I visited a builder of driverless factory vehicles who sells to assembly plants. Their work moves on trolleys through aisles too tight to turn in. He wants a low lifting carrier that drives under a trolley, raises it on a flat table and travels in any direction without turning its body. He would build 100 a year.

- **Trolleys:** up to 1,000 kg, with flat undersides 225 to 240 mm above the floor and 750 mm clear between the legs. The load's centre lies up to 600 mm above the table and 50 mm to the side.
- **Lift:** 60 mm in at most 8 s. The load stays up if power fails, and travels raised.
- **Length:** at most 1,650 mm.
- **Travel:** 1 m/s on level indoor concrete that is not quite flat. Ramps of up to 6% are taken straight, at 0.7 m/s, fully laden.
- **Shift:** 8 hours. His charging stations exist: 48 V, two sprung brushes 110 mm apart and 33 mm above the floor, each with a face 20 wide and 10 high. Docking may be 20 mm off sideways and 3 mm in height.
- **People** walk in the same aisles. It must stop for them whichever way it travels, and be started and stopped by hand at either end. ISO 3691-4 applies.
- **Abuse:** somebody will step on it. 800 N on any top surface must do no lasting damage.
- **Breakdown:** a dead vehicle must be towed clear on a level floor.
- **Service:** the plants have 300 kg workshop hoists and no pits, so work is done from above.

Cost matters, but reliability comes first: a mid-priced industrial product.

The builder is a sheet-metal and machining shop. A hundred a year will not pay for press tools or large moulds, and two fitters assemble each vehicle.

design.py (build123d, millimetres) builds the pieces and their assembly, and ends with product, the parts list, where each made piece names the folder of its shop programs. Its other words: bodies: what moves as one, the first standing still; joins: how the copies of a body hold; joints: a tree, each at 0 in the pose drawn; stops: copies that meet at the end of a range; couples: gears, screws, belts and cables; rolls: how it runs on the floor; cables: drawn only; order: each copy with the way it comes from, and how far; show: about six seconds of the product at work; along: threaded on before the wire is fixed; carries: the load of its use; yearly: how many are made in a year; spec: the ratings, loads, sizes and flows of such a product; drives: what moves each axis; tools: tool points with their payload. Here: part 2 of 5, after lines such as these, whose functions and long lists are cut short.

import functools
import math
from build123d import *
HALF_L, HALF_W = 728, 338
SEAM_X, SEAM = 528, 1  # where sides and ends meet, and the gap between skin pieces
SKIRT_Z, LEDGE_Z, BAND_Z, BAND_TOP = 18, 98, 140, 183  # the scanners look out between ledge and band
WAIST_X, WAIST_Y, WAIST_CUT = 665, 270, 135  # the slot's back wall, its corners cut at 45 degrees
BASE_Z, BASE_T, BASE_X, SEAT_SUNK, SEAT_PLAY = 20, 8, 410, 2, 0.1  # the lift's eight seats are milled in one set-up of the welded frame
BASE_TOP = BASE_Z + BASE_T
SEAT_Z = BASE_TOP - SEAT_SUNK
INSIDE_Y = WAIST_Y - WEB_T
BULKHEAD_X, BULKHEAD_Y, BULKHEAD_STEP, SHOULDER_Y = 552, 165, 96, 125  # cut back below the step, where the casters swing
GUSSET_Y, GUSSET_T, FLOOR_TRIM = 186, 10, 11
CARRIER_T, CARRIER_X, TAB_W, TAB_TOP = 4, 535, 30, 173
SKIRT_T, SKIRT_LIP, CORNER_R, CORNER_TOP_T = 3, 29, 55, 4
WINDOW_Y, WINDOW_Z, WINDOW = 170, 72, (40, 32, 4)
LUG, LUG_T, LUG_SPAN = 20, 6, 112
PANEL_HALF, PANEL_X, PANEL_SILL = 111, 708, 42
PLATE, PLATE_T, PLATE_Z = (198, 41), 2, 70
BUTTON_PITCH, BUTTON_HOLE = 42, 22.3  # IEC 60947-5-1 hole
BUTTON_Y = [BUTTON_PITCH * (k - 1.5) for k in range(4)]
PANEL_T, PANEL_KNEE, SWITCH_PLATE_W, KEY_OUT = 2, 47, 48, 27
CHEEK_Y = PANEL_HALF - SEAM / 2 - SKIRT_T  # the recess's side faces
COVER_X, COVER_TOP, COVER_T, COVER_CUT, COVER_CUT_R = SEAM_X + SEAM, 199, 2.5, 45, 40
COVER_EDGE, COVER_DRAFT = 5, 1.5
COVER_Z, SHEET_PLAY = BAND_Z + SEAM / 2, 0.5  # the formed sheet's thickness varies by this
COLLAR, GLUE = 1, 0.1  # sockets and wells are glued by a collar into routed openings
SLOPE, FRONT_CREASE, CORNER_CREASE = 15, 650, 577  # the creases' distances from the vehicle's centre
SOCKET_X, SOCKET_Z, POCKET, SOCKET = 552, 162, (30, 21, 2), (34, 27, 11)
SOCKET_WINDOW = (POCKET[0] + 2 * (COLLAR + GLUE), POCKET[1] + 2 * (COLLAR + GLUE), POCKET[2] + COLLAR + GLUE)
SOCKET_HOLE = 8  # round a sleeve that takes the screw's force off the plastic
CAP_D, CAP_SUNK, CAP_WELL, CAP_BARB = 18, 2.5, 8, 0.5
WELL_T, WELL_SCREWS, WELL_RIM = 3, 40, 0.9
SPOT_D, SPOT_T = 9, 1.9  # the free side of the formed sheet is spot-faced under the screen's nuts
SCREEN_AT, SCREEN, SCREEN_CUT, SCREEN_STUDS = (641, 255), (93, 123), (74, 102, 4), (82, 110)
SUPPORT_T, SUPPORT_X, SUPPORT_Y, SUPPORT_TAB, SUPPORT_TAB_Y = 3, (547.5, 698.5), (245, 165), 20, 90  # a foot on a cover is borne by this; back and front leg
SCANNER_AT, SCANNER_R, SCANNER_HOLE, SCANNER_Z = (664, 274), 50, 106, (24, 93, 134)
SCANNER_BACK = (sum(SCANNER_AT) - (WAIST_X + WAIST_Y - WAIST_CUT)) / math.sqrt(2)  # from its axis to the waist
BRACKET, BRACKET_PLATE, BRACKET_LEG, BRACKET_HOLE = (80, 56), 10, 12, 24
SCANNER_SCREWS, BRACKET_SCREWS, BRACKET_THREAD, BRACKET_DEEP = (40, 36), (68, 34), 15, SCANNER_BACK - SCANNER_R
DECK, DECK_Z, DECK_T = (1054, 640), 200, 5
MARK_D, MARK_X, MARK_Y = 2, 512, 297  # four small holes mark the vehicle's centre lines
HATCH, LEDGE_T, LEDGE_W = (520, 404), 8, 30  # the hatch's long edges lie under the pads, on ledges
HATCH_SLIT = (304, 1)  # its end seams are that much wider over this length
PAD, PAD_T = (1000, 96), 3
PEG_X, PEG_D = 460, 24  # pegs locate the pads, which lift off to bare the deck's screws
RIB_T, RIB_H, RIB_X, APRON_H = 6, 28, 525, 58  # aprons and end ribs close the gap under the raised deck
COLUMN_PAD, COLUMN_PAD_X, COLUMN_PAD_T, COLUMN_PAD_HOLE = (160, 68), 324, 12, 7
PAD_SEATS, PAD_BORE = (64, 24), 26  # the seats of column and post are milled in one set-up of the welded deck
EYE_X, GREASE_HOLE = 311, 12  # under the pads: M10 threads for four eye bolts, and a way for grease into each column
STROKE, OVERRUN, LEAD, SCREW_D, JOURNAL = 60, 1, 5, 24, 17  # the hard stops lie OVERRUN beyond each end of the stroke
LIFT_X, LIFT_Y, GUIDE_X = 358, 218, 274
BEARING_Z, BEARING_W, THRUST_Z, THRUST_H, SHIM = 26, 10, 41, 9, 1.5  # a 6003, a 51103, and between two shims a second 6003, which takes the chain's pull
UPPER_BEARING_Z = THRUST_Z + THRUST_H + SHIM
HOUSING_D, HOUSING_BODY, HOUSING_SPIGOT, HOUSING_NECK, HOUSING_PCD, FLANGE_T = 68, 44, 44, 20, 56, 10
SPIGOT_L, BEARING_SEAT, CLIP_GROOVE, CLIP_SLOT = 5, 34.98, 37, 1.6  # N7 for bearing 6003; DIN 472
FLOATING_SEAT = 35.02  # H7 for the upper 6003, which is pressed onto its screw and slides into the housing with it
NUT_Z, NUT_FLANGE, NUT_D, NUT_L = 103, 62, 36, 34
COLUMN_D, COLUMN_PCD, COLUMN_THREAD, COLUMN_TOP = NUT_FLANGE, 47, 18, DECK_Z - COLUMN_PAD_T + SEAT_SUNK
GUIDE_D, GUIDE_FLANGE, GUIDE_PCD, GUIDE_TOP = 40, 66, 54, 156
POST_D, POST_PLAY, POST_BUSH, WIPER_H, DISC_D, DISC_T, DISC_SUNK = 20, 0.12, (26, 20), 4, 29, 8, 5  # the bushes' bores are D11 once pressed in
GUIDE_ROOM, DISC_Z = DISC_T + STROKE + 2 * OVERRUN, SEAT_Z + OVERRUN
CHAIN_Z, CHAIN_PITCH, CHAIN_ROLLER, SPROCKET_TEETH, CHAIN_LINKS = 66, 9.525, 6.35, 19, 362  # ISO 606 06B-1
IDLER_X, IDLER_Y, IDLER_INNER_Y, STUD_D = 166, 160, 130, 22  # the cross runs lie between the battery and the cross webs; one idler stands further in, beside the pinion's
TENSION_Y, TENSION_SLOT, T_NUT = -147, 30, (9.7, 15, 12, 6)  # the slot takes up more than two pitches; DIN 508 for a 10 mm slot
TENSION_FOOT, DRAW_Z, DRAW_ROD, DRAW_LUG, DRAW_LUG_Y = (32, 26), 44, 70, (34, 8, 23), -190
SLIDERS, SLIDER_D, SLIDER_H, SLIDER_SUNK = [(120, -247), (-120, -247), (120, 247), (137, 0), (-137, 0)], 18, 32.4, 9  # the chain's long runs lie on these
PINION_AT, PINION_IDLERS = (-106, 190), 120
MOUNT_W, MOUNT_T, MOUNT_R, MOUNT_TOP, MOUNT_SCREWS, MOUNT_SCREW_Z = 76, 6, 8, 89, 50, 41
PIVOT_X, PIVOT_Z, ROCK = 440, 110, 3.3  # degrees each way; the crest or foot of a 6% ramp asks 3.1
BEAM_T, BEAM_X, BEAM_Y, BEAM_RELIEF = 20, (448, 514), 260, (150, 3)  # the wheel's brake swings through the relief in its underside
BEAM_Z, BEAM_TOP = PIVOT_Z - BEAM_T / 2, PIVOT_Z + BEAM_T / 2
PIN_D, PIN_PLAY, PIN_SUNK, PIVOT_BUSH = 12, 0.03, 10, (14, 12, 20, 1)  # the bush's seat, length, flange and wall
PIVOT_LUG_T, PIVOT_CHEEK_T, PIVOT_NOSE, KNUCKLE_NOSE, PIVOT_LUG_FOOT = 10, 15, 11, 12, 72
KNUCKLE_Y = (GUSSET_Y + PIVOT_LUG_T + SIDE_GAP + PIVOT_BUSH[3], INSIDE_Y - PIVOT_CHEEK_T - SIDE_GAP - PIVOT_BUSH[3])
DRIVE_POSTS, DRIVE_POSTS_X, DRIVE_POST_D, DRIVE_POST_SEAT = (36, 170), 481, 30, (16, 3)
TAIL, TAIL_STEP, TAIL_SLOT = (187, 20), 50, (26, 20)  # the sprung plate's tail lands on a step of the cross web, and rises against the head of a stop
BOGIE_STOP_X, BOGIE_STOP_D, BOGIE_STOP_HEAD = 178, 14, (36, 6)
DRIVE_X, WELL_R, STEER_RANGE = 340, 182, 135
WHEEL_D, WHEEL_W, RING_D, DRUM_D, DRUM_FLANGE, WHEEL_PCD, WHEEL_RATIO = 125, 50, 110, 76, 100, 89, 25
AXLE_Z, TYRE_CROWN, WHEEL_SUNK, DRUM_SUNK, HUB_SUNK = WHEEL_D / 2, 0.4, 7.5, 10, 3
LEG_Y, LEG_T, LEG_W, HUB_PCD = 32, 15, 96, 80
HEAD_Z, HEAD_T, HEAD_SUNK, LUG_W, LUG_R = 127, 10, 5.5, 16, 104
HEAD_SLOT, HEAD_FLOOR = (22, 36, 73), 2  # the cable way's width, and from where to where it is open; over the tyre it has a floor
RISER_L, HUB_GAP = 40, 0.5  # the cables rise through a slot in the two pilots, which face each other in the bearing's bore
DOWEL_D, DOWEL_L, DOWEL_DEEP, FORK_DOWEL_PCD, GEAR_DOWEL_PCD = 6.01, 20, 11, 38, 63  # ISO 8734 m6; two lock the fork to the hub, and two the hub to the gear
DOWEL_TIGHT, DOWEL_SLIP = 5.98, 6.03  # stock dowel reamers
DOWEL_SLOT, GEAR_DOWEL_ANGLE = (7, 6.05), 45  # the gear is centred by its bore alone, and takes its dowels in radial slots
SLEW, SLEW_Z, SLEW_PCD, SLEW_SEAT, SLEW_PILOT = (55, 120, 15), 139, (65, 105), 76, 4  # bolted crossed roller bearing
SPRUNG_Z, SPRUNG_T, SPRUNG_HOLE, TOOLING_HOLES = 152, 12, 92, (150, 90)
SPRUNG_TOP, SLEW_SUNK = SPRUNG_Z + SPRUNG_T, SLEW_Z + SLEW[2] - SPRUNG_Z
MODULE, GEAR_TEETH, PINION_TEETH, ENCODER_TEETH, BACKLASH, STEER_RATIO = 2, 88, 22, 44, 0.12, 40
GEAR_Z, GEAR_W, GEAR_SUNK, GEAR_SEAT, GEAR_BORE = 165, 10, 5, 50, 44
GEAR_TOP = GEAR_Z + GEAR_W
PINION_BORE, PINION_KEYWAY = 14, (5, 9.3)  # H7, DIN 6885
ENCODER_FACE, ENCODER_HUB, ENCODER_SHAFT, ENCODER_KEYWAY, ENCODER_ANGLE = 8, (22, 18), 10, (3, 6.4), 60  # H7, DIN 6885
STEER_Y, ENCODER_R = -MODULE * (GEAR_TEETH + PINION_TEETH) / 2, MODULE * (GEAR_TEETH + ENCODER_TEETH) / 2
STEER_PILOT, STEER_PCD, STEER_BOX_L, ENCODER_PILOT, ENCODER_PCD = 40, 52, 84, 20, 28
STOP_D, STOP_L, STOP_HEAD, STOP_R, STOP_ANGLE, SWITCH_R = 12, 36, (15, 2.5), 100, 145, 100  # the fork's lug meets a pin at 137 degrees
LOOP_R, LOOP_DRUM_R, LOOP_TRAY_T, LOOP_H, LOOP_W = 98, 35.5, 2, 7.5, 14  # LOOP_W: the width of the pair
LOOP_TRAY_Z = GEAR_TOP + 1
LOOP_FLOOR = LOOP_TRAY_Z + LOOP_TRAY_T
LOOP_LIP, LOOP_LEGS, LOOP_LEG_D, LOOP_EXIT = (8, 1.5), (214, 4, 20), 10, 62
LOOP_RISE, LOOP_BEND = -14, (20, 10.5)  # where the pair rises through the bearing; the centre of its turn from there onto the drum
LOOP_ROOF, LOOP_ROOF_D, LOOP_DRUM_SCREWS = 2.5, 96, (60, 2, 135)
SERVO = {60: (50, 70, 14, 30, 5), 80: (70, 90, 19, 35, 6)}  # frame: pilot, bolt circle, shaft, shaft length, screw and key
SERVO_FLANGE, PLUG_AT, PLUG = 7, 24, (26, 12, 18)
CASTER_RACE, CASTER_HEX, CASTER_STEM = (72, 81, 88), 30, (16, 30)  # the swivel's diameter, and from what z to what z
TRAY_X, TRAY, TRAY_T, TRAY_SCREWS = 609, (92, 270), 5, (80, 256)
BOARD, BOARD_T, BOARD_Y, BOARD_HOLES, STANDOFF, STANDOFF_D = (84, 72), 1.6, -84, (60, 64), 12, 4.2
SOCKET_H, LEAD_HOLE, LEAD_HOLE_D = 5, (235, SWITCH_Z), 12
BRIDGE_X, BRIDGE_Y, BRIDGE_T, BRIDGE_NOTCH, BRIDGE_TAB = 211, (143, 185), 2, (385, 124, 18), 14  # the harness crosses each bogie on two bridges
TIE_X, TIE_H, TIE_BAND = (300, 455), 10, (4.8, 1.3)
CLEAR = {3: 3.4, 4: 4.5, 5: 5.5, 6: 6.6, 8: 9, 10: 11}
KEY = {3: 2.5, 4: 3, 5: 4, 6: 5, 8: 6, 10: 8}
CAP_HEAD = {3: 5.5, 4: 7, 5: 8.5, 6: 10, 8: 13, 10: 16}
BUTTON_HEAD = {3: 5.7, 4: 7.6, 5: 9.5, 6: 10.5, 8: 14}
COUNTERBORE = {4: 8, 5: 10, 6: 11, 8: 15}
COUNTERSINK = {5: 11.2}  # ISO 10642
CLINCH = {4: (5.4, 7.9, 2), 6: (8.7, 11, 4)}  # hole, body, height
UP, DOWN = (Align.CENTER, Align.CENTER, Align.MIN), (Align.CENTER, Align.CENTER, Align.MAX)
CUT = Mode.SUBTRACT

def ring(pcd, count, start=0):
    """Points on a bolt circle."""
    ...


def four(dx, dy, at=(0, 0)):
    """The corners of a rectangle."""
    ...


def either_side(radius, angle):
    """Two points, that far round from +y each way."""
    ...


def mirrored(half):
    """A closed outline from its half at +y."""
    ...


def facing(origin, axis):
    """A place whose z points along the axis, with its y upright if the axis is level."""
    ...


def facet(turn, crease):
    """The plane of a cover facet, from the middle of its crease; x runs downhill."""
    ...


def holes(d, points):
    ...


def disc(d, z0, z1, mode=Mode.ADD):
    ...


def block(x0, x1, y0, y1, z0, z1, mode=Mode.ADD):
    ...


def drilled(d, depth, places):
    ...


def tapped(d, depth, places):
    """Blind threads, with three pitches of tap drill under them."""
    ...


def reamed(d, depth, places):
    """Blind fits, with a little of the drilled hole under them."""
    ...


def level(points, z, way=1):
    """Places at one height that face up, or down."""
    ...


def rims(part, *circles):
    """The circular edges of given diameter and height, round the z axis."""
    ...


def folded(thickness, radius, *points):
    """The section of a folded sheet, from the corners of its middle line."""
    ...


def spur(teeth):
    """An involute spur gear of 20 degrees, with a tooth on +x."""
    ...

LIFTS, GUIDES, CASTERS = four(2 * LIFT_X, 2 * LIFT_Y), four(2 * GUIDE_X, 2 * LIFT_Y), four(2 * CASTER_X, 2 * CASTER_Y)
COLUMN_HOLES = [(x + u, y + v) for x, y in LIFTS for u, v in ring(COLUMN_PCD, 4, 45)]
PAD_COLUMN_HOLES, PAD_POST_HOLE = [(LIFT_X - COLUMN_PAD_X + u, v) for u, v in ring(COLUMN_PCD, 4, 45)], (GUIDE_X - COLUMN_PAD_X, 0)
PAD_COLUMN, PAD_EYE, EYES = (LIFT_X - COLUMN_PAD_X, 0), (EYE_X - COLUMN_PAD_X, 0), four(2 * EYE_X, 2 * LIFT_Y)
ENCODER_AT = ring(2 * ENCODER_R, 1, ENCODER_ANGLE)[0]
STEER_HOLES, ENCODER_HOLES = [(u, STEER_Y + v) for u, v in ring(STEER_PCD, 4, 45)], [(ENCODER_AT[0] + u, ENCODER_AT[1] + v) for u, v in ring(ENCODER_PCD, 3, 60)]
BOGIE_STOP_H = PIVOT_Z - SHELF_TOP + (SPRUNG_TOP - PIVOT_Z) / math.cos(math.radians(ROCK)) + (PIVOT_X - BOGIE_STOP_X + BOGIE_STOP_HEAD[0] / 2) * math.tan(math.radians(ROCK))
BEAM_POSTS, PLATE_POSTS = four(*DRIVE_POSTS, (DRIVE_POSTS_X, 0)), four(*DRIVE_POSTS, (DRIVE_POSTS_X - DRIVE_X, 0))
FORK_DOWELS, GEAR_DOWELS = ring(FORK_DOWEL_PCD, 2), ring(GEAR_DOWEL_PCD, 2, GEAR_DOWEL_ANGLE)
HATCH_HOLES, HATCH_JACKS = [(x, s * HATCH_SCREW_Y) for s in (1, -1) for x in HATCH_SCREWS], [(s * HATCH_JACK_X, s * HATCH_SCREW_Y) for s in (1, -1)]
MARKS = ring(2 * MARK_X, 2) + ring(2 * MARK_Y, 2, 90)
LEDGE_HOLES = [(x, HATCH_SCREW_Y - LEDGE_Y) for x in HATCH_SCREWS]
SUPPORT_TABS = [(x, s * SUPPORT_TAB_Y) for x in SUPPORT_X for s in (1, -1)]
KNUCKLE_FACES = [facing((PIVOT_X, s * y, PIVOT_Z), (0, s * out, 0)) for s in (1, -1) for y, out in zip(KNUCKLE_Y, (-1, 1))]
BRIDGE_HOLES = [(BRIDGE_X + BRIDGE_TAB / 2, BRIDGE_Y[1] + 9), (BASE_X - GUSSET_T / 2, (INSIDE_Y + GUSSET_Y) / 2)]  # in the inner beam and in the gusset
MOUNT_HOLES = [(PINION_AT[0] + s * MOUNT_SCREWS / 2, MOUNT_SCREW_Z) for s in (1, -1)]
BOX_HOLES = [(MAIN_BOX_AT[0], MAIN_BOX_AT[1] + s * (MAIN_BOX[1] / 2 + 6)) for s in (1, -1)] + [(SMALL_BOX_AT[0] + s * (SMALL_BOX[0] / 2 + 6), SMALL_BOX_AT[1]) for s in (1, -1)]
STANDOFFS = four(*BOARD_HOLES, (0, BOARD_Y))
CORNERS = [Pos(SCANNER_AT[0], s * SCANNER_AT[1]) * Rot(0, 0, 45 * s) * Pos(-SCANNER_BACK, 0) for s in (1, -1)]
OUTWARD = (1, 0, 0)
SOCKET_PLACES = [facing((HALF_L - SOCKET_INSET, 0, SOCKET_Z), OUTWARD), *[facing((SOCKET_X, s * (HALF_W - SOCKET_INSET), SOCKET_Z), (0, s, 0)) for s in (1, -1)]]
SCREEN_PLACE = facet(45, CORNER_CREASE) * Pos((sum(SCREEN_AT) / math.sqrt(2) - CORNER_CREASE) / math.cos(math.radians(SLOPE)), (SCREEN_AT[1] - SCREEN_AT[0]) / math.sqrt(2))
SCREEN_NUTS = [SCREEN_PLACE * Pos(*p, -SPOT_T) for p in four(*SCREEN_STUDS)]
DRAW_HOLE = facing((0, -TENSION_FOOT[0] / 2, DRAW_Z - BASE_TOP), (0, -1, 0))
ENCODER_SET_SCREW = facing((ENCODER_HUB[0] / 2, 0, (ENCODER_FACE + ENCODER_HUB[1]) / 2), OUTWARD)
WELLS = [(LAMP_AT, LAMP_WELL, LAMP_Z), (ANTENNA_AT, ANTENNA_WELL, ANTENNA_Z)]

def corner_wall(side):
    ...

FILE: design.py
def make_switch_corner_wall():
    return corner_wall(-1)


def corner_top(side):
    x, y, reach = SEAM_X + SEAM / 2, PANEL_HALF + SEAM / 2, WAIST_X + WAIST_Y - WAIST_CUT
    outline = [(x, HALF_W), (x, reach - x), (WAIST_X, reach - WAIST_X), (WAIST_X, y), (HALF_L, y), (HALF_L, HALF_W)]
    with BuildPart() as top:
        with BuildSketch() as plan:
            Polygon(*[(u, side * v) for u, v in outline][::side], align=None)
            fillet(plan.vertices().sort_by_distance((HALF_L, side * HALF_W, 0))[0], CORNER_R)
            if side > 0:
                holes(SCANNER_HOLE, [SCANNER_AT])
                with Locations(CORNERS[0]):
                    Rectangle(2 * SCANNER_BACK, BRACKET[0] - 10, mode=CUT)
        extrude(amount=CORNER_TOP_T)
    return top.part


def make_scanner_corner_top():
    return corner_top(1)


def make_switch_corner_top():
    return corner_top(-1)


def make_skirt_lug():
    with BuildPart() as lug:
        with BuildSketch():
            Rectangle(LUG, LUG)
            holes(6, [(0, 0)])
        extrude(amount=LUG_T)
    return lug.part


def button_panel(*sill):
    half = PANEL_T / 2
    section = folded(PANEL_T, PANEL_T, (WAIST_X, LEDGE_Z - half), (PANEL_X - half, LEDGE_Z - half), (PANEL_X - half, PANEL_KNEE), *sill)
    with BuildPart() as panel:
        with BuildSketch(Plane.XZ):
            add(section)
        extrude(amount=CHEEK_Y, both=True)
        drilled(BUTTON_HOLE, PANEL_T, [facing((PANEL_X, y, PLATE_Z), OUTWARD) for y in BUTTON_Y])
    return panel.part


def make_button_panel():
    return button_panel((HALF_L - PANEL_T / 2, PANEL_SILL - PANEL_T / 2), (HALF_L - PANEL_T / 2, SKIRT_Z))


def make_rear_button_panel():
    """The charging block is its sill."""
    return button_panel()


def make_panel_cheek():
    with BuildPart() as cheek:
        block(WAIST_X, HALF_L, -SKIRT_T / 2, SKIRT_T / 2, SKIRT_Z, LEDGE_Z)
    return cheek.part


def make_switch_plate():
    """It carries the isolator or the release socket behind its window."""
    with BuildPart() as plate:
        with BuildSketch():
            Rectangle(SWITCH_PLATE_W, 2 * (LEDGE_Z - CORNER_TOP_T - WINDOW_Z))
            holes(BUTTON_HOLE, [(0, 0)])
        extrude(amount=-SKIRT_T)
    return plate.part


def make_button_plate():
    with BuildPart() as plate:
        with BuildSketch():
            RectangleRounded(*PLATE, 4)
            holes(BUTTON_HOLE, [(y, 0) for y in BUTTON_Y])
        extrude(amount=PLATE_T)
    return plate.part


def make_scanner_bracket():
    with BuildPart() as bracket:
        Box(*BRACKET, BRACKET_DEEP, align=UP)
        Box(BRACKET[0] - 2 * BRACKET_LEG, BRACKET[1], BRACKET_DEEP - BRACKET_PLATE, align=UP, mode=CUT)
        drilled(BRACKET_HOLE, BRACKET_PLATE, [(0, 0, BRACKET_DEEP)])
        drilled(CLEAR[5], BRACKET_PLATE, level(four(*SCANNER_SCREWS), BRACKET_DEEP))
        tapped(6, BRACKET_THREAD, level(four(*BRACKET_SCREWS), 0, -1))
    return bracket.part


# ---------------------------------------------------------------- End covers

@functools.cache
def cover_body(inset):
    """The cover as a solid, that far inside its outer face. It runs on below its rim."""
    foot, edge = 20, COVER_EDGE + inset / 5  # the sheet bridges its inside corners a little
    grow = foot * math.tan(math.radians(COVER_DRAFT)) - edge
    x, y, cut = HALF_L + grow, HALF_W + grow, COVER_CUT + grow * (2 - math.sqrt(2))
    with BuildPart(mode=Mode.PRIVATE) as body:
        with BuildSketch(Plane.XY.offset(BAND_Z - foot)) as plan:
            Polygon(*mirrored([(x, y - cut), (x - cut, y), (COVER_X - grow, y)]), align=None)
            fillet([v for v in plan.vertices() if v.X > FRONT_CREASE], COVER_CUT_R + grow)
        extrude(amount=COVER_TOP - edge - BAND_Z + foot, taper=COVER_DRAFT)
        for turn, crease in ((0, FRONT_CREASE), (45, CORNER_CREASE), (-45, CORNER_CREASE)):
            split(bisect_by=Plane(facet(turn, crease) * Pos(0, 0, -edge)), keep=Keep.BOTTOM)
        offset(amount=edge - inset, kind=Kind.ARC)
    return body.part


def end_cover(wells):
    outside, inside = cover_body(0), cover_body(COVER_T)
    with BuildPart() as cover:
        add(outside)
        add(inside, mode=CUT)
        split(bisect_by=Plane.XY.offset(COVER_Z))
        with BuildSketch(*[Plane(at * Pos(0, 0, SOCKET[2] - 2)) for at in SOCKET_PLACES]):
            RectangleRounded(*SOCKET_WINDOW)
        extrude(amount=10, mode=CUT)
        with BuildSketch(Plane(SCREEN_PLACE * Pos(0, 0, 1))):
            RectangleRounded(*SCREEN_CUT)
            with Locations(*four(*SCREEN_STUDS)):
                Circle(CLEAR[3] / 2)
        extrude(amount=-COVER_T - 2, mode=CUT)
        drilled(SPOT_D, 2, SCREEN_NUTS)
        for at, d, floor in wells:
            drilled(d + 2 * (COLLAR + GLUE), COVER_TOP - floor, [(*at, COVER_TOP)])
    return cover.part


def make_front_cover():
    return end_cover(WELLS)


def make_rear_cover():
    return end_cover([])


def make_cover_support():
    """It stands on the carrier, with its tabs in slots, and the cover shuts it in."""
    (back, front), (wide, narrow), under = SUPPORT_X, SUPPORT_Y, COVER_T + SHEET_PLAY + SUPPORT_T / 2
    top, crease = COVER_TOP - under, FRONT_CREASE - under * math.tan(math.radians(SLOPE / 2))
    section = folded(SUPPORT_T, SUPPORT_T, (back, BAND_Z), (back, top), (crease, top), (front, top - (front - crease) * math.tan(math.radians(SLOPE))), (front, BAND_Z))
    with BuildPart() as support:
        with BuildSketch(Plane.XZ):
            add(section)
        extrude(amount=wide, both=True)
        with BuildSketch():
            Polygon(*mirrored([(HALF_L, narrow), (crease - 10, narrow), (crease - 10 - wide + narrow, wide), (COVER_X, wide)]), align=None)
        extrude(amount=COVER_TOP, mode=Mode.INTERSECT)
        with BuildSketch(Plane.XY.offset(BAND_Z)):
            Rectangle(2 * HALF_L, 2 * HALF_W)
            with Locations(*SUPPORT_TABS):
                Rectangle(2 * SUPPORT_T, SUPPORT_TAB, mode=CUT)
        extrude(amount=CARRIER_T, mode=CUT)
    return support.part


def make_well_insert():
    room, skin = cover_body(COVER_T + SHEET_PLAY), cover_body(0)
    with BuildPart() as insert:
        for at, d, floor in WELLS:
            with Locations(at):
                disc(d + 2 * WELL_T + 2, floor - WELL_T, COVER_TOP)
        add(room, mode=Mode.INTERSECT)
        for at, d, floor in WELLS:
            with Locations(at):
                disc(d + 2 * COLLAR, floor, COVER_TOP)
        add(skin, mode=Mode.INTERSECT)
        for at, d, floor in WELLS:
            drilled(d, COVER_TOP - floor, [(*at, COVER_TOP)])
            fillet([e for e in insert.edges(Select.LAST) if e.bounding_box().min.Z > floor + 1], WELL_RIM)
            drilled(CLEAR[4], WELL_T, [(at[0] + u, at[1] + v, floor) for u, v in ring(WELL_SCREWS, 2)])
            drilled(8, 10, [facing((at[0], at[1] + d / 2 + 7, floor + 6), (0, 1, 0))])  # for the lead
    return insert.part


def make_cover_socket():
    wide, high, deep = SOCKET
    wall = Plane(Pos(0, 0, deep) * Rot(-COVER_DRAFT, 0, 0))
    with BuildPart() as socket:
        Box(wide, high, deep + 1, align=UP)
        split(bisect_by=wall, keep=Keep.BOTTOM)
        with BuildSketch(wall):
            RectangleRounded(POCKET[0] + 2 * COLLAR, POCKET[1] + 2 * COLLAR, POCKET[2] + COLLAR)
            RectangleRounded(*POCKET, mode=CUT)
        extrude(amount=SHEET_PLAY + COVER_T)
        disc(CAP_D, deep - CAP_WELL, deep + 1, CUT)
        disc(CAP_D + 2 * CAP_BARB + 0.4, deep - CAP_WELL, deep - CAP_WELL + 1.7, CUT)  # the cap snaps into this groove
        disc(SOCKET_HOLE, 0, deep, CUT)
    return socket.part


def make_screw_cap():
    roof, skirt, barb = CAP_WELL - CAP_SUNK - 1.2, CAP_D / 2 - 0.2, CAP_D / 2 + CAP_BARB
    with BuildPart() as cap:
        disc(2 * skirt, 0, roof + 1.2)
        disc(2 * skirt - 3.6, 0, roof, CUT)
        for turn in (0, 180):  # two barbed arms, slit free along the skirt
            for foot, arc in ((0, 6), (roof - 0.6, 78)):
                with BuildSketch(Plane.XZ.rotated((0, 0, turn))):
                    Polygon((skirt - 3, foot), (barb, foot), (barb, roof), (skirt - 3, roof), align=None)
                revolve(axis=Axis.Z, revolution_arc=arc, mode=CUT)
            with BuildSketch(Plane.XZ.rotated((0, 0, turn + 6))):
                Polygon((skirt - 0.5, 0), (skirt, 0), (barb, 1.2), (barb, 1.5), (skirt - 0.5, 1.5), align=None)
            revolve(axis=Axis.Z, revolution_arc=20)
            with BuildSketch(Plane.XZ.rotated((0, 0, turn + 6))):  # a pick goes in here and frees the barb
                Polygon((skirt - 1, roof), (barb, roof), (barb, roof + 2), (skirt - 1, roof + 2), align=None)
            revolve(axis=Axis.Z, revolution_arc=20, mode=CUT)
    return cap.part


# ---------------------------------------------------------------- Deck

def make_deck_plate():
    with BuildPart() as plate:
        with BuildSketch():
            RectangleRounded(*DECK, 2)
            RectangleRounded(HATCH[0] + SEAM, HATCH[1] + SEAM, 3.5, mode=CUT)
            holes(12, COLUMN_HOLES)  # screw heads lie in these, under the pads
            holes(16, GUIDES)
            holes(GREASE_HOLE, LIFTS)
            holes(CLEAR[10], EYES)
            holes(PEG_D + 1, four(2 * PEG_X, 2 * LIFT_Y))
            holes(MARK_D, MARKS)
        extrude(amount=DECK_T)
    return plate.part


def make_deck_rib():
    x = RIB_X - RIB_T
    with BuildPart() as rib:
        with BuildSketch(Plane.XZ):
            Polygon((x, 0), (-x, 0), (-x, -RIB_H / 2), (100 - x, -RIB_H), (x - 100, -RIB_H), (x, -RIB_H / 2), align=None)
        extrude(amount=RIB_T / 2, both=True)
    return rib.part


def make_deck_apron():
    """The lower lift switch sees its bottom edge."""
    with BuildPart() as apron:
        with BuildSketch(Plane.XZ):
            Rectangle(2 * RIB_X, APRON_H, align=(Align.CENTER, Align.MAX))
            with Locations((LIFT_X, -APRON_H), (LEAD_HOLE[0], -APRON_H)):
                RectangleRounded(11, 28, 3, mode=CUT)  # clear of the upper switch and of the leads
        extrude(amount=RIB_T / 2, both=True)
    return apron.part


def make_deck_end_rib():
    with BuildPart() as rib:
        Box(RIB_T, 2 * LIFT_Y + COLUMN_PAD[1], APRON_H, align=(Align.MAX, Align.CENTER, Align.MAX))
    return rib.part


def make_column_pad():
    with BuildPart() as pad:
        with BuildSketch():
            Rectangle(*COLUMN_PAD)
            holes(PAD_BORE, [PAD_COLUMN])
            holes(COLUMN_PAD_HOLE, PAD_COLUMN_HOLES)
            holes(CLEAR[8], [PAD_POST_HOLE])
            holes(10, [PAD_EYE])
        extrude(amount=COLUMN_PAD_T)
        for d, at in zip(PAD_SEATS, (PAD_COLUMN, PAD_POST_HOLE)):
            drilled(d, SEAT_SUNK, level([at], 0, -1))
    return pad.part


def make_hatch_ledge():
    """It runs along the rib from one column pad to the other, half under the deck plate and half under the hatch."""
    with BuildPart() as ledge:
        with BuildSketch():
            Rectangle(2 * COLUMN_PAD_X - COLUMN_PAD[0], LEDGE_W)
            holes(5, LEDGE_HOLES)
        extrude(amount=LEDGE_T)
    return ledge.part


def make_hatch():
    with BuildPart() as hatch:
        with BuildSketch():
            RectangleRounded(*HATCH, 3)
            with Locations(*ring(HATCH[0], 2)):
                Rectangle(2 * HATCH_SLIT[1], HATCH_SLIT[0], mode=CUT)
            holes(8, HATCH_JACKS)
        extrude(amount=DECK_T)
        with Locations(*level(HATCH_HOLES, DECK_T)):
            CounterSinkHole(CLEAR[5] / 2, COUNTERSINK[5] / 2, counter_sink_angle=90)
    return hatch.part


def make_deck_pad():
    with BuildPart() as pad:
        with BuildSketch():
            RectangleRounded(*PAD, 1)
        extrude(amount=PAD_T)
    return pad.part


def make_pad_peg():
    with BuildPart() as peg:
        disc(PEG_D, 0, PAD_T)
    return peg.part


# ---------------------------------------------------------------- Lift

def make_screw_housing():
    """The upper bearing floats 0.5 clear of its shoulder, so the load passes through its inner ring to the thrust bearing."""
    shoulder, seat, step = BEARING_Z + BEARING_W - SEAT_Z, THRUST_Z - SEAT_Z, UPPER_BEARING_Z - 0.5 - SEAT_Z
    top = step + BEARING_W + 1
    with BuildPart() as housing:
        disc(HOUSING_SPIGOT, -SPIGOT_L, 0)
        disc(HOUSING_D, 0, FLANGE_T)
        disc(HOUSING_BODY, FLANGE_T, top)
        disc(BEARING_SEAT, -SPIGOT_L, shoulder, CUT)
        disc(CLIP_GROOVE, BEARING_Z - SEAT_Z - CLIP_SLOT, BEARING_Z - SEAT_Z, CUT)
        disc(30, shoulder, shoulder + 1, CUT)
        disc(HOUSING_NECK, shoulder, seat, CUT)
        disc(31, seat, step, CUT)  # the thrust bearing's greased room, which the two sealed bearings shut
        disc(FLOATING_SEAT, step, top, CUT)
        chamfer(rims(housing, (HOUSING_SPIGOT, -SPIGOT_L), (BEARING_SEAT, -SPIGOT_L), (FLOATING_SEAT, top), (HOUSING_BODY, top), (HOUSING_D, 0), (HOUSING_D, FLANGE_T)), 0.5)
        drilled(CLEAR[6], FLANGE_T, level(ring(HOUSING_PCD, 4, 45), FLANGE_T))
    return housing.part


def make_lift_column():
    high = COLUMN_TOP - NUT_Z
    with BuildPart() as column:
        disc(COLUMN_D, 0, high)
        disc(NUT_D, 0, NUT_L + 1, CUT)
        disc(SCREW_D + 1, 0, high, CUT)
        chamfer(rims(column, (COLUMN_D, 0), (COLUMN_D, high), (NUT_D, 0)), 0.5)
        tapped(6, COLUMN_THREAD, level(ring(COLUMN_PCD, 4, 45), 0, -1) + level(ring(COLUMN_PCD, 4, 45), high))
    return column.part


def make_guide_housing():
    high = GUIDE_TOP - SEAT_Z
    with BuildPart() as housing:
        disc(GUIDE_FLANGE, 0, FLANGE_T)
        disc(GUIDE_D, FLANGE_T, high)
        disc(DISC_D + 2, 0, GUIDE_ROOM, CUT)  # this shoulder is the stop disc's upper stop
        disc(POST_BUSH[0], 0, high, CUT)  # H7
        chamfer(rims(housing, (GUIDE_FLANGE, FLANGE_T), (GUIDE_D, high), (POST_BUSH[0], high), (DISC_D + 2, 0)), 0.5)
        drilled(CLEAR[6], FLANGE_T, level(ring(GUIDE_PCD, 4, 45), FLANGE_T))
    return housing.part


def make_guide_post():
    """Hardened and ground shafting, tapped at both ends."""
    length = COLUMN_TOP - DISC_Z - DISC_T
    with BuildPart() as post:
        disc(POST_D, 0, length)
        chamfer(rims(post, (POST_D, 0), (POST_D, length)), 0.8)
        tapped(8, 20, level([(0, 0)], 0, -1) + level([(0, 0)], length))
    return post.part


def make_stop_disc():
    with BuildPart() as stop:
        disc(DISC_D, 0, DISC_T)
        disc(CLEAR[8], 0, DISC_T, CUT)
        disc(BUTTON_HEAD[8] + 1, 0, DISC_SUNK, CUT)
        chamfer(rims(stop, (DISC_D, 0)), 0.5)
    return stop.part


def make_idler_stud():
    high = CHAIN_Z - 5 - BASE_TOP
    with BuildPart() as stud:
        disc(STUD_D, 0, high)
        disc(JOURNAL - 0.02, high, high + 9.5)
        disc(CLEAR[8], 0, high + 9.5, CUT)
        chamfer(rims(stud, (JOURNAL - 0.02, high + 9.5), (STUD_D, 0)), 0.5)
    return stud.part


def make_tensioner_stud():
    """An idler stud with a foot for the draw rod."""
    stud, (d, high) = make_idler_stud(), TENSION_FOOT
    with BuildPart() as tensioner:
        add(stud)
        disc(d, 0, high)
        disc(CLEAR[8], 0, high, CUT)
        chamfer(rims(tensioner, (d, 0), (d, high)), 0.5)
        drilled(8, d / 2, [DRAW_HOLE])
    return tensioner.part


def make_chain_slider():
    with BuildPart() as slider:
        disc(SLIDER_D, 0, SLIDER_H)
        chamfer(rims(slider, (SLIDER_D, SLIDER_H)), 1.5)
        with Locations((0, 0, SLIDER_H)):
            CounterBoreHole(CLEAR[5] / 2, COUNTERBORE[5] / 2, SLIDER_SUNK)
    return slider.part


def make_motor_bracket():
    y, z = INSIDE_Y - PINION_AT[1] - MOUNT_T / 2, MOUNT_TOP - MOUNT_T / 2
    section = folded(MOUNT_T, MOUNT_R, (-MOUNT_W / 2, z), (y, z), (y, BASE_TOP + 2))
    with BuildPart() as bracket:
        with BuildSketch(Plane.YZ):
            add(section)
        extrude(amount=MOUNT_W / 2, both=True)
        drilled(50.5, MOUNT_T, [(0, 0, MOUNT_TOP)])
        drilled(CLEAR[6], MOUNT_T, level(ring(70, 4, 45), MOUNT_TOP))
        drilled(CLEAR[6], MOUNT_T, [facing((x - PINION_AT[0], y + MOUNT_T / 2, z), (0, 1, 0)) for x, z in MOUNT_HOLES])
    return bracket.part


# ---------------------------------------------------------------- Bogie

def make_caster_beam():
    (x0, x1), (inner, outer), nose, root = BEAM_X, KNUCKLE_Y, PIVOT_X - KNUCKLE_NOSE, PIVOT_X + PIVOT_NOSE + 4
    with BuildPart() as beam:
        with BuildSketch(Plane.XY.offset(BEAM_Z)) as plan:
            Polygon(*mirrored([(x1, BEAM_Y), (root, BEAM_Y), (root, outer), (nose, outer), (nose, inner), (root, inner), (root, GUSSET_Y - 6), (x0, GUSSET_Y - 6 - root + x0)]), align=None)
            fillet(plan.vertices().group_by(Axis.X)[-1], 8)
        extrude(amount=BEAM_T)
        drilled(PIVOT_BUSH[0], outer - inner, KNUCKLE_FACES[1::2])  # H7
        chamfer(beam.edges(Select.LAST).filter_by(GeomType.CIRCLE), 0.5)
        block(x0, x1, -BEAM_RELIEF[0], BEAM_RELIEF[0], BEAM_Z, BEAM_Z + BEAM_RELIEF[1], CUT)
        drilled(CASTER_STEM[0], BEAM_T, level(CASTERS[:2], BEAM_TOP))
        drilled(*DRIVE_POST_SEAT, level(BEAM_POSTS, BEAM_TOP))
        drilled(10, BEAM_T, level(BEAM_POSTS, BEAM_TOP))
    return beam.part


def make_pivot_pin(stock=0):
    """It is drawn out by the thread in its end."""
    d, length = PIN_D - PIN_PLAY + stock, INSIDE_Y - PIVOT_CHEEK_T + PIN_SUNK - GUSSET_Y
    with BuildPart() as pin:
        disc(d, -length, 0)
        chamfer(rims(pin, (d, 0), (d, -length)), 0.8 + stock / 2)
        tapped(5, 10, level([(0, 0)], 0))
    return pin.part


def make_drive_post():
    high, spigot, long = SPRUNG_Z - BEAM_TOP, DRIVE_POST_SEAT[0] - 0.1, DRIVE_POST_SEAT[1] - 0.5
    with BuildPart() as post:
        disc(DRIVE_POST_D, 0, high)
        disc(spigot, -long, high + long)
        disc(CLEAR[10], -long, high + long, CUT)
        chamfer(rims(post, (spigot, -long), (spigot, high + long), (DRIVE_POST_D, 0), (DRIVE_POST_D, high)), 0.5)
    return post.part


def make_bogie_stop():
    """It stands on the inner beam, through the sprung plate's tail."""
    head, thick = BOGIE_STOP_HEAD
    with BuildPart() as stop:
        disc(BOGIE_STOP_D, 0, BOGIE_STOP_H)
        disc(head, BOGIE_STOP_H, BOGIE_STOP_H + thick)
        disc(CLEAR[8], 0, BOGIE_STOP_H + thick, CUT)
        chamfer(rims(stop, (BOGIE_STOP_D, 0), (head, BOGIE_STOP_H + thick)), 0.5)
    return stop.part

# ---------------------------------------------------------------- Steer-drive unit

def make_sprung_plate():
    """It stands on four posts of the caster beam, and rocks with it."""
    x, y, lobe, (tail, half) = BEAM_X[1] - DRIVE_X, (DRIVE_POSTS[1] + DRIVE_POST_D) / 2, STEER_Y - 28, TAIL
    with BuildPart() as plate:
        with BuildSketch() as plan:
            Polygon((x, y), (105, y), (82, -lobe), (40, -lobe), (-50, 110), (-125, 22), (-tail, half), (-tail, -half), (-125, -22), (-85, -85),
                    (-35, lobe), (35, lobe), (75, -y), (x, -y), align=None)
            fillet(plan.vertices(), 6)
            holes(SPRUNG_HOLE, [(0, 0)])
            with Locations((BOGIE_STOP_X - DRIVE_X, 0)):
                SlotOverall(*TAIL_SLOT, mode=CUT)
            holes(5, ring(SLEW_PCD[1], 8))
            holes(4, ring(*LOOP_LEGS))
            holes(STEER_PILOT, [(0, STEER_Y)])
            holes(ENCODER_PILOT, [ENCODER_AT])
            holes(CLEAR[3], ENCODER_HOLES)
            holes(CLEAR[8], four(*TOOLING_HOLES))
            holes(CLEAR[10], PLATE_POSTS)
            holes(STOP_D, either_side(STOP_R, STOP_ANGLE))  # H7
            holes(8, either_side(SWITCH_R, STEER_RANGE))  # M8 x 1
        extrude(amount=SPRUNG_T)
        disc(SLEW[1], 0, SLEW_SUNK, CUT)
        drilled(*DRIVE_POST_SEAT, level(PLATE_POSTS, 0, -1))
        with Locations(*level(STEER_HOLES, SPRUNG_T)):
            CounterBoreHole(CLEAR[5] / 2, COUNTERBORE[5] / 2, HEAD_SUNK)
    return plate.part


def make_steering_stop_pin():
    seat, (head, high) = STOP_D + 0.03, STOP_HEAD
    with BuildPart() as pin:
        disc(head, 0, high)
        disc(seat, -SPRUNG_T, 0)
        with Locations((0, 0, -SPRUNG_T)):
            Cone(STOP_D / 2 - 0.1, seat / 2, 2, align=DOWN)  # leads the press fit in
        disc(STOP_D - 0.2, -STOP_L, 0)
        chamfer(rims(pin, (STOP_D - 0.2, -STOP_L)), 0.8)
    return pin.part


def make_loop_tray():
    """The wheel motor's cables wind and unwind in it, over the gears, and leave through a throat in its rim."""
    wall, (lip, lip_t), foot = LOOP_TRAY_T, LOOP_LIP, SPRUNG_TOP - LOOP_TRAY_Z
    rim, (pcd, legs, first) = wall + LOOP_H, LOOP_LEGS
    with BuildPart() as tray:
        disc(2 * (LOOP_R + wall), 0, rim + lip_t)
        disc(2 * LOOP_R, wall, rim, CUT)
        disc(2 * (LOOP_R - lip), rim, rim + lip_t, CUT)
        disc(2 * LOOP_DRUM_R + 3, 0, wall, CUT)
        block(-LOOP_R, 0, -LOOP_R - wall, LOOP_W - LOOP_R, wall, rim + lip_t, CUT)  # the rim ends square at the throat
        block(lip - LOOP_R / 2, 0, -LOOP_R, LOOP_W + lip - LOOP_R, rim, rim + lip_t, CUT)  # and so does its lip
        block(-LOOP_EXIT - 4, 0, -LOOP_R, LOOP_W - LOOP_R, 0, wall)  # the tie goes round this tongue
        block(-LOOP_EXIT - 7, -LOOP_EXIT - 4, -LOOP_R - wall, LOOP_W - LOOP_R + wall, 0, wall)
        with BuildSketch(Plane.XY.offset(foot)):
            with PolarLocations(pcd / 2 - 3, legs, first):
                SlotCenterToCenter(6, LOOP_LEG_D)
        extrude(amount=wall - foot)
        drilled(CLEAR[4], wall - foot, level(ring(*LOOP_LEGS), wall))
    return tray.part


def make_loop_drum():
    """It is set down over the cables, which are tied up to its roof, so they leave it untwisted and pull on no plug."""
    roof, (radius, tie_y) = LOOP_FLOOR + LOOP_H - GEAR_TOP, LOOP_BEND
    with BuildPart() as drum:
        disc(2 * LOOP_DRUM_R, 0, roof)
        disc(GEAR_BORE, 0, roof, CUT)
        with BuildSketch():
            with Locations(LOOP_BEND):
                Circle(radius + LOOP_W / 2 + 0.5)
                Circle(radius - LOOP_W / 2, mode=CUT)
                Rectangle(LOOP_ROOF_D, LOOP_ROOF_D, align=(Align.CENTER, Align.MIN), mode=Mode.INTERSECT)
                Rectangle(LOOP_ROOF_D, 8, align=(Align.MIN, Align.MIN), mode=CUT)
        extrude(amount=roof, mode=CUT)
        disc(LOOP_ROOF_D, roof, roof + LOOP_ROOF)
        for s in (1, -1):
            block(s * LOOP_W / 2, s * (LOOP_W / 2 + 5), tie_y - 4, tie_y + 4, roof, roof + LOOP_ROOF, CUT)
        drilled(CLEAR[4], roof + LOOP_ROOF, level(ring(*LOOP_DRUM_SCREWS), roof + LOOP_ROOF))
    return drum.part


def make_fork_head():
    seat, (wide, near, far) = SLEW_Z - HEAD_Z, HEAD_SLOT
    with BuildPart() as head:
        with BuildSketch() as plan:
            half = [(28, -42), (LEG_W / 2, 0), (LEG_W / 2, 52), (22, 82), (LUG_W / 2, 88), (LUG_W / 2, LUG_R)]
            Polygon(*half, *[(-u, v) for u, v in reversed(half)], align=None)
            fillet(plan.vertices(), 3)
            with Locations((0, (near + far) / 2)):
                SlotOverall(far - near, wide, rotation=90, mode=CUT)
        extrude(amount=HEAD_T)
        disc(SLEW_SEAT, HEAD_T, seat)
        disc(SLEW[0] - 0.02, seat, seat + SLEW_PILOT)
        with BuildSketch(Plane.XY.offset(HEAD_FLOOR)):  # the motor's cables come in along this channel and rise at its end
            with Locations((0, (far - RISER_L / 2) / 2)):
                SlotOverall(far + RISER_L / 2, wide, rotation=90)
        extrude(amount=seat + SLEW_PILOT, mode=CUT)
        reamed(DOWEL_TIGHT, DOWEL_DEEP, level(FORK_DOWELS, seat + SLEW_PILOT))
        with Locations(*level(ring(SLEW_PCD[0], 4, 45), 0, -1)):
            CounterBoreHole(CLEAR[5] / 2, COUNTERBORE[5] / 2, HEAD_SUNK)
    return head.part


def make_fork_leg():
    high = HEAD_Z - AXLE_Z
    with BuildPart() as leg:
        with BuildSketch():
            Circle(LEG_W / 2)
            Rectangle(LEG_W, high, align=(Align.CENTER, Align.MIN))
            holes(SERVO[60][0], [(0, 0)])  # pilot of a 60 mm servo, H7
            holes(5, ring(SERVO[60][1], 4, 45))
        extrude(amount=LEG_T)
        with Locations(*level(ring(HUB_PCD, 4), 0, -1)):
            CounterBoreHole(CLEAR[6] / 2, COUNTERBORE[6] / 2, HUB_SUNK)
    return leg.part


def make_wheel_ring():
    with BuildPart() as rim:
        disc(RING_D, 0, WHEEL_W)  # knurled and primed, to key the tyre
        disc(DRUM_D, 0, WHEEL_W, CUT)
        disc(DRUM_FLANGE, 0, DRUM_SUNK, CUT)
        chamfer(rims(rim, (DRUM_D, DRUM_SUNK), (DRUM_D, WHEEL_W), (DRUM_FLANGE, 0)), 0.8)
        with Locations(*level(ring(WHEEL_PCD, 6), WHEEL_W)):
            CounterBoreHole(CLEAR[5] / 2, COUNTERBORE[5] / 2, WHEEL_SUNK)
    return rim.part


def make_tyre():
    with BuildPart() as tyre:
        with BuildSketch(Plane.XZ):  # crowned from the mould's parting line
            bore, tread, edge = RING_D / 2, WHEEL_D / 2, WHEEL_D / 2 - TYRE_CROWN
            Polygon((bore, 0), (edge - 3, 0), (edge, 3), (tread, WHEEL_W / 2), (edge, WHEEL_W - 3), (edge - 3, WHEEL_W), (bore, WHEEL_W), align=None)
        revolve(axis=Axis.Z)
    return tyre.part


def make_gear_hub():
    seat, foot = SLEW_Z + SLEW[2] - GEAR_Z, SLEW_Z + SLEW_PILOT + HUB_GAP - GEAR_Z
    with BuildPart() as hub:
        disc(GEAR_SEAT - 0.03, 0, GEAR_W)
        disc(SLEW_SEAT, seat, 0)
        disc(SLEW[0] - 0.02, foot, seat)
        disc(GEAR_BORE, 0, GEAR_W, CUT)
        chamfer(rims(hub, (GEAR_BORE, GEAR_W), (GEAR_SEAT - 0.03, GEAR_W), (SLEW[0] - 0.02, foot)), 0.8)
        with BuildSketch():  # the wheel motor's cables rise through it
            SlotOverall(RISER_L, HEAD_SLOT[0], rotation=90)
        extrude(amount=foot, mode=CUT)
        drilled(CLEAR[5], -seat, level(ring(SLEW_PCD[0], 4), 0))
        drilled(DOWEL_TIGHT, -seat, level(GEAR_DOWELS, 0))
        reamed(DOWEL_SLIP, DOWEL_DEEP, level(FORK_DOWELS, foot, -1))
    return hub.part


def make_steering_gear():
    teeth = spur(GEAR_TEETH)
    with BuildPart() as gear:
        extrude(teeth, amount=GEAR_W, dir=(0, 0, 1))
        disc(GEAR_SEAT, 0, GEAR_W, CUT)
        chamfer(rims(gear, (GEAR_SEAT, 0)), 0.8)
        with Locations(*level(ring(SLEW_PCD[0], 4), GEAR_W)):
            CounterBoreHole(CLEAR[5] / 2, COUNTERBORE[5] / 2, GEAR_SUNK)
        drilled(4, GEAR_W, level(ring(*LOOP_DRUM_SCREWS), GEAR_W))
        with BuildSketch():
            with PolarLocations(GEAR_DOWEL_PCD / 2, 2, GEAR_DOWEL_ANGLE):
                SlotOverall(*DOWEL_SLOT)
        extrude(amount=GEAR_W, mode=CUT)
    return gear.part


def make_steering_pinion():
    teeth = spur(PINION_TEETH)
    with BuildPart() as pinion:
        extrude(teeth, amount=GEAR_W, dir=(0, 0, 1))
        disc(PINION_BORE, 0, GEAR_W, CUT)
        chamfer(rims(pinion, (PINION_BORE, 0)), 0.5)
        block(0, PINION_KEYWAY[1], -PINION_KEYWAY[0] / 2, PINION_KEYWAY[0] / 2, 0, GEAR_W, CUT)
    return pinion.part


def make_encoder_gear():
    """It is keyed to the encoder's shaft, and its set screw bears on the key."""
    teeth, (wide, reach) = spur(ENCODER_TEETH), ENCODER_KEYWAY
    with BuildPart() as gear:
        extrude(teeth, amount=ENCODER_FACE, dir=(0, 0, 1))
        disc(ENCODER_HUB[0], 0, ENCODER_HUB[1])
        disc(ENCODER_SHAFT, 0, ENCODER_HUB[1], CUT)
        block(0, reach, -wide / 2, wide / 2, 0, ENCODER_HUB[1], CUT)
        drilled(4, ENCODER_HUB[0] / 2, [ENCODER_SET_SCREW])
    return gear.part


# ---------------------------------------------------------------- Electrics

def make_electronics_tray():
    with BuildPart() as tray:
        with BuildSketch():
            RectangleRounded(*TRAY, 4)
            holes(CLEAR[5], four(*TRAY_SCREWS))
            holes(4, BOX_HOLES)
            holes(STANDOFF_D, STANDOFFS)
        extrude(amount=TRAY_T)
    return tray.part


def make_cable_bridge():
    (inner, outer), (notch_x, notch, deep), end = BRIDGE_Y, BRIDGE_NOTCH, CARRIER_X - 1
    with BuildPart() as bridge:
        with BuildSketch():
            Polygon((BRIDGE_X, inner), (TIE_X[1] + 10, inner), (TIE_X[1] + 30, SHOULDER_Y + 1), (end, SHOULDER_Y + 1), (end, outer), (BRIDGE_X, outer), align=None)
            for x, y in BRIDGE_HOLES:
                with Locations((x, (outer + y) / 2)):
                    SlotCenterToCenter(y - outer, BRIDGE_TAB, rotation=90)
            with Locations((notch_x, inner)):
                RectangleRounded(notch, 2 * deep, 5, mode=CUT)  # for the steering motor's cables on one side, and to pass the encoder's gear on the other
            holes(CLEAR[5], BRIDGE_HOLES)
        extrude(amount=BRIDGE_T / 2, both=True)
    return bridge.part


def make_io_board():
    with BuildPart() as board:
        with BuildSketch():
            Rectangle(*BOARD)
            holes(3.2, four(*BOARD_HOLES))
        extrude(amount=BOARD_T)
    return board.part


# ---------------------------------------------------------------- Standard parts

def screw(d, length, head, high, key, dome=0):
    with BuildPart() as part:
        disc(head, 0, high)
        chamfer(rims(part, (head, high)), dome or 0.08 * d)
        disc(d, -length, 0)
        chamfer(rims(part, (d, -length)), 0.1 * d)
        with BuildSketch(Plane.XY.offset(high)):
            RegularPolygon(key / 2, 6, major_radius=False)
        extrude(amount=-0.55 * high, mode=CUT)
    return part.part


def make_cap_screw(d, length):
    return screw(d, length, CAP_HEAD[d], d, KEY[d])


def make_button_screw(d, length):
    return screw(d, length, BUTTON_HEAD[d], 0.55 * d, KEY[d] - 1, 0.38 * d)


def make_countersunk_screw(d, length):
    high = (COUNTERSINK[d] - d) / 2
    with BuildPart() as part:
        Cone(d / 2, COUNTERSINK[d] / 2, high, align=DOWN)
        disc(d, -length, -high)
        chamfer(rims(part, (d, -length)), 0.1 * d)
        with BuildSketch():
            RegularPolygon((KEY[d] - 1) / 2, 6, major_radius=False)
        extrude(amount=-0.7 * high, mode=CUT)
    return part.part


def make_set_screw(length):
    with BuildPart() as part:
        disc(4, -length, 0)
        chamfer(rims(part, (4, -length)), 0.5)
        with BuildSketch():
            RegularPolygon(1, 6, major_radius=False)
        extrude(amount=-2, mode=CUT)
    return part.part


def make_dowel():
    with BuildPart() as pin:
        disc(DOWEL_D, 0, DOWEL_L)
        chamfer(rims(pin, (DOWEL_D, 0), (DOWEL_D, DOWEL_L)), 0.4)
    return pin.part


def make_nut(d, flats, high):
    with BuildPart() as nut:
        with BuildSketch():
            RegularPolygon(flats / 2, 6, major_radius=False)
            holes(d, [(0, 0)])
        extrude(amount=high)
    return nut.part


def make_sleeve(bore, d, high):
    """A washer, bush or standoff."""
    with BuildPart() as sleeve:
        disc(d, 0, high)
        disc(bore, 0, high, CUT)
    return sleeve.part


def make_clinch_nut(d):
    hole, body, high = CLINCH[d]
    with BuildPart() as nut:
        disc(body, 0, high)
        disc(hole, -0.9, 0)
        disc(d, -0.9, high, CUT)
    return nut.part


def make_tensioner_nut():
    neck, wide, high, head = T_NUT
    with BuildPart() as nut:
        Box(wide, wide, head, align=DOWN)
        Box(neck, wide, high - head, align=UP)
        disc(8, -head, high - head, CUT)
    return nut.part


def make_draw_rod():
    with BuildPart() as rod:
        disc(8, -DRAW_ROD, 0)
        chamfer(rims(rod, (8, -DRAW_ROD)), 0.6)
    return rod.part


def make_pivot_bush():
    seat, long, flange, wall = PIVOT_BUSH
    with BuildPart() as bush:
        disc(seat, wall - long, 0)
        disc(flange, 0, wall)
        disc(PIN_D, wall - long, wall, CUT)
        chamfer(rims(bush, (seat, wall - long), (PIN_D, wall)), 0.4)
    return bush.part


def make_cable_tie(wide, high):
    """It is pulled tight on its bundle, and drawn as a plain loop round the bundle's room."""
    band, thick = TIE_BAND
    with BuildPart() as tie:
        with BuildSketch(Plane.YZ):
            with Locations((0, high / 2)):
                RectangleRounded(wide + 2 * thick, high + 2 * thick, thick)
                Rectangle(wide, high, mode=CUT)
        extrude(amount=band / 2, both=True)
        block(-3.5, 3.5, wide / 2 + thick, wide / 2 + thick + 3, high - 6, high)
    return tie.part


def make_key():
    with BuildPart() as key:
        with BuildSketch():
            SlotOverall(20, 5, rotation=90)
        extrude(amount=5)
    return key.part


def make_bearing_circlip():
    with BuildPart() as clip:
        with BuildSketch():
            Circle(CLIP_GROOVE / 2)
            holes(CLIP_GROOVE - 5.4, [(0, -0.7)])
            with Locations((0, -15.2)):
                SlotOverall(16, 4.2)  # the lugs
            Circle(CLIP_GROOVE / 2, mode=Mode.INTERSECT)
            Rectangle(6.8, CLIP_GROOVE, align=(Align.CENTER, Align.MAX), mode=CUT)
            holes(2, [(5.6, -15), (-5.6, -15)])
        extrude(amount=-1.5)
    return clip.part


def make_grommet(hole, bore, panel):
    """It is pushed in from the side of its flange."""
    with BuildPart() as grommet:
        disc(hole + 4, 0, 2)
        fillet(rims(grommet, (hole + 4, 2)), 0.8)
        disc(hole, -panel, 0)
        with Locations((0, 0, -panel)):
            Cone(hole / 2 - 0.5, hole / 2 + 0.8, 3, align=DOWN)  # the barb
        disc(bore, -panel - 3, 2, CUT)
    return grommet.part


def make_post_wiper():
    with BuildPart() as wiper:
        with BuildSketch(Plane.XZ):
            post, case = POST_D / 2, POST_BUSH[0] / 2 + 0.045  # the case is oversize, to press in
            Polygon((post + 0.8, 0), (case, 0), (case, WIPER_H), (post + 1.6, WIPER_H), (post + 0.6, WIPER_H + 2), (post, WIPER_H + 2), (post + 0.8, WIPER_H - 1), align=None)
        revolve(axis=Axis.Z)
    return wiper.part


def make_bearing_inner_ring():
    with BuildPart() as inner:
        disc(22.8, 0, BEARING_W)
        disc(JOURNAL, 0, BEARING_W, CUT)
    return inner.part


def make_bearing_outer_ring():
    with BuildPart() as outer:
        disc(35, 0, BEARING_W)
        disc(22.8, 0, BEARING_W, CUT)
        disc(30, 0, 0.3, CUT)
        disc(30, BEARING_W - 0.3, BEARING_W, CUT)
    return outer.part


THRUST_BORE = 17  # bore of the shaft washer
THRUST_OD = 30  # outside diameter of the housing washer
THRUST_HB = 18  # bore of the housing washer, clear of the shaft
THRUST_R = 0.3  # smallest corner radius of the washers
THRUST_BALL = 4.762  # ball diameter
THRUST_N = 13  # balls


def thrust_washer(bore, outside):
    with BuildPart() as washer:
        Cylinder(outside / 2, (THRUST_H - 0.55 * THRUST_BALL) / 2, align=(Align.CENTER, Align.CENTER, Align.MIN))
        Cylinder(bore / 2, THRUST_H, mode=Mode.SUBTRACT)
        fillet(washer.edges().filter_by(GeomType.CIRCLE).group_by(Axis.Z)[0], THRUST_R)
        with Locations((0, 0, THRUST_H / 2 + 0.02 * THRUST_BALL - 0.02)):
            Torus((THRUST_BORE + THRUST_OD) / 4, 0.52 * THRUST_BALL, mode=Mode.SUBTRACT)  # the groove that the balls run in
    return washer.part


def make_thrust_housing_washer():
    return thrust_washer(THRUST_HB, THRUST_OD)


def make_thrust_balls():
    with BuildPart() as balls:
        Cylinder((THRUST_BORE + THRUST_OD) / 4 + 0.58 * THRUST_BALL, 0.35 * THRUST_BALL)  # the cage
        Cylinder((THRUST_BORE + THRUST_OD) / 4 - 0.58 * THRUST_BALL, THRUST_H, mode=Mode.SUBTRACT)
        with PolarLocations((THRUST_BORE + THRUST_OD) / 4, THRUST_N):
            Sphere(THRUST_BALL / 2)
    return Pos(0, 0, THRUST_H / 2) * balls.part


def make_thrust_shaft_washer():
    return Location((0, 0, THRUST_H), (180, 0, 0)) * thrust_washer(THRUST_BORE, THRUST_OD - 0.2)


def make_slew_outer_ring():
    with BuildPart() as outer:
        with BuildSketch(Plane.XZ):
            Polygon((42.75, 0), (SLEW[1] / 2, 0), (SLEW[1] / 2, SLEW[2]), (42.75, SLEW[2]), (42.75, 11.7), (46.95, 7.5), (42.75, 3.3), align=None)
        revolve(axis=Axis.Z)
        chamfer(rims(outer, (SLEW[1], 0), (SLEW[1], SLEW[2])), 0.75)
        with Locations(*level(ring(SLEW_PCD[1], 8), 0, -1)):
            CounterBoreHole(2.75, 4.75, 5.4)
    return outer.part


def make_slew_inner_ring():
    with BuildPart() as inner:
        with BuildSketch(Plane.XZ):
            Polygon((SLEW[0] / 2, 0), (42.25, 0), (42.25, 3.3), (42.5, 3.3), (46.7, 7.5), (42.5, 11.7), (42.25, 11.7), (42.25, SLEW[2]), (SLEW[0] / 2, SLEW[2]), align=None)
        revolve(axis=Axis.Z)
        chamfer(rims(inner, (SLEW[0], 0), (SLEW[0], SLEW[2])), 0.75)
        drilled(5, SLEW[2], level(ring(SLEW_PCD[0], 8), SLEW[2]))
    return inner.part


# ---------------------------------------------------------------- Motors and gearboxes

def make_servo_case(frame, length):
    pilot, pcd, shaft, _, d = SERVO[frame]
    with BuildPart() as case:
        with BuildSketch():
            RectangleRounded(frame, frame, 4)
        extrude(amount=-length)
        for at in ring(pcd + 9, 4, 45):
            with Locations(at):
                disc(CAP_HEAD[d] + 11, -length, -SERVO_FLANGE, CUT)
        drilled(CLEAR[d], SERVO_FLANGE, level(ring(pcd, 4, 45), 0))
        disc(pilot - 0.02, 0, 3)
        with Locations((0, (frame + PLUG[1]) / 2, -PLUG_AT)):
            Box(*PLUG)  # keyed sockets for power and encoder
        disc(shaft + 0.1, -10, 3, CUT)
        disc(frame / 2 + 0.4, 19.8 - length, -9.8, CUT)
    return case.part


def make_servo_rotor(frame, length):
    _, _, shaft, out, d = SERVO[frame]
    with BuildPart() as rotor:
        disc(frame / 2, 20 - length, -10)
        disc(shaft, -10, out)
        block(0, shaft / 2 + 2, -d / 2, d / 2, 6, out - 2)  # its key, DIN 6885
    return rotor.part
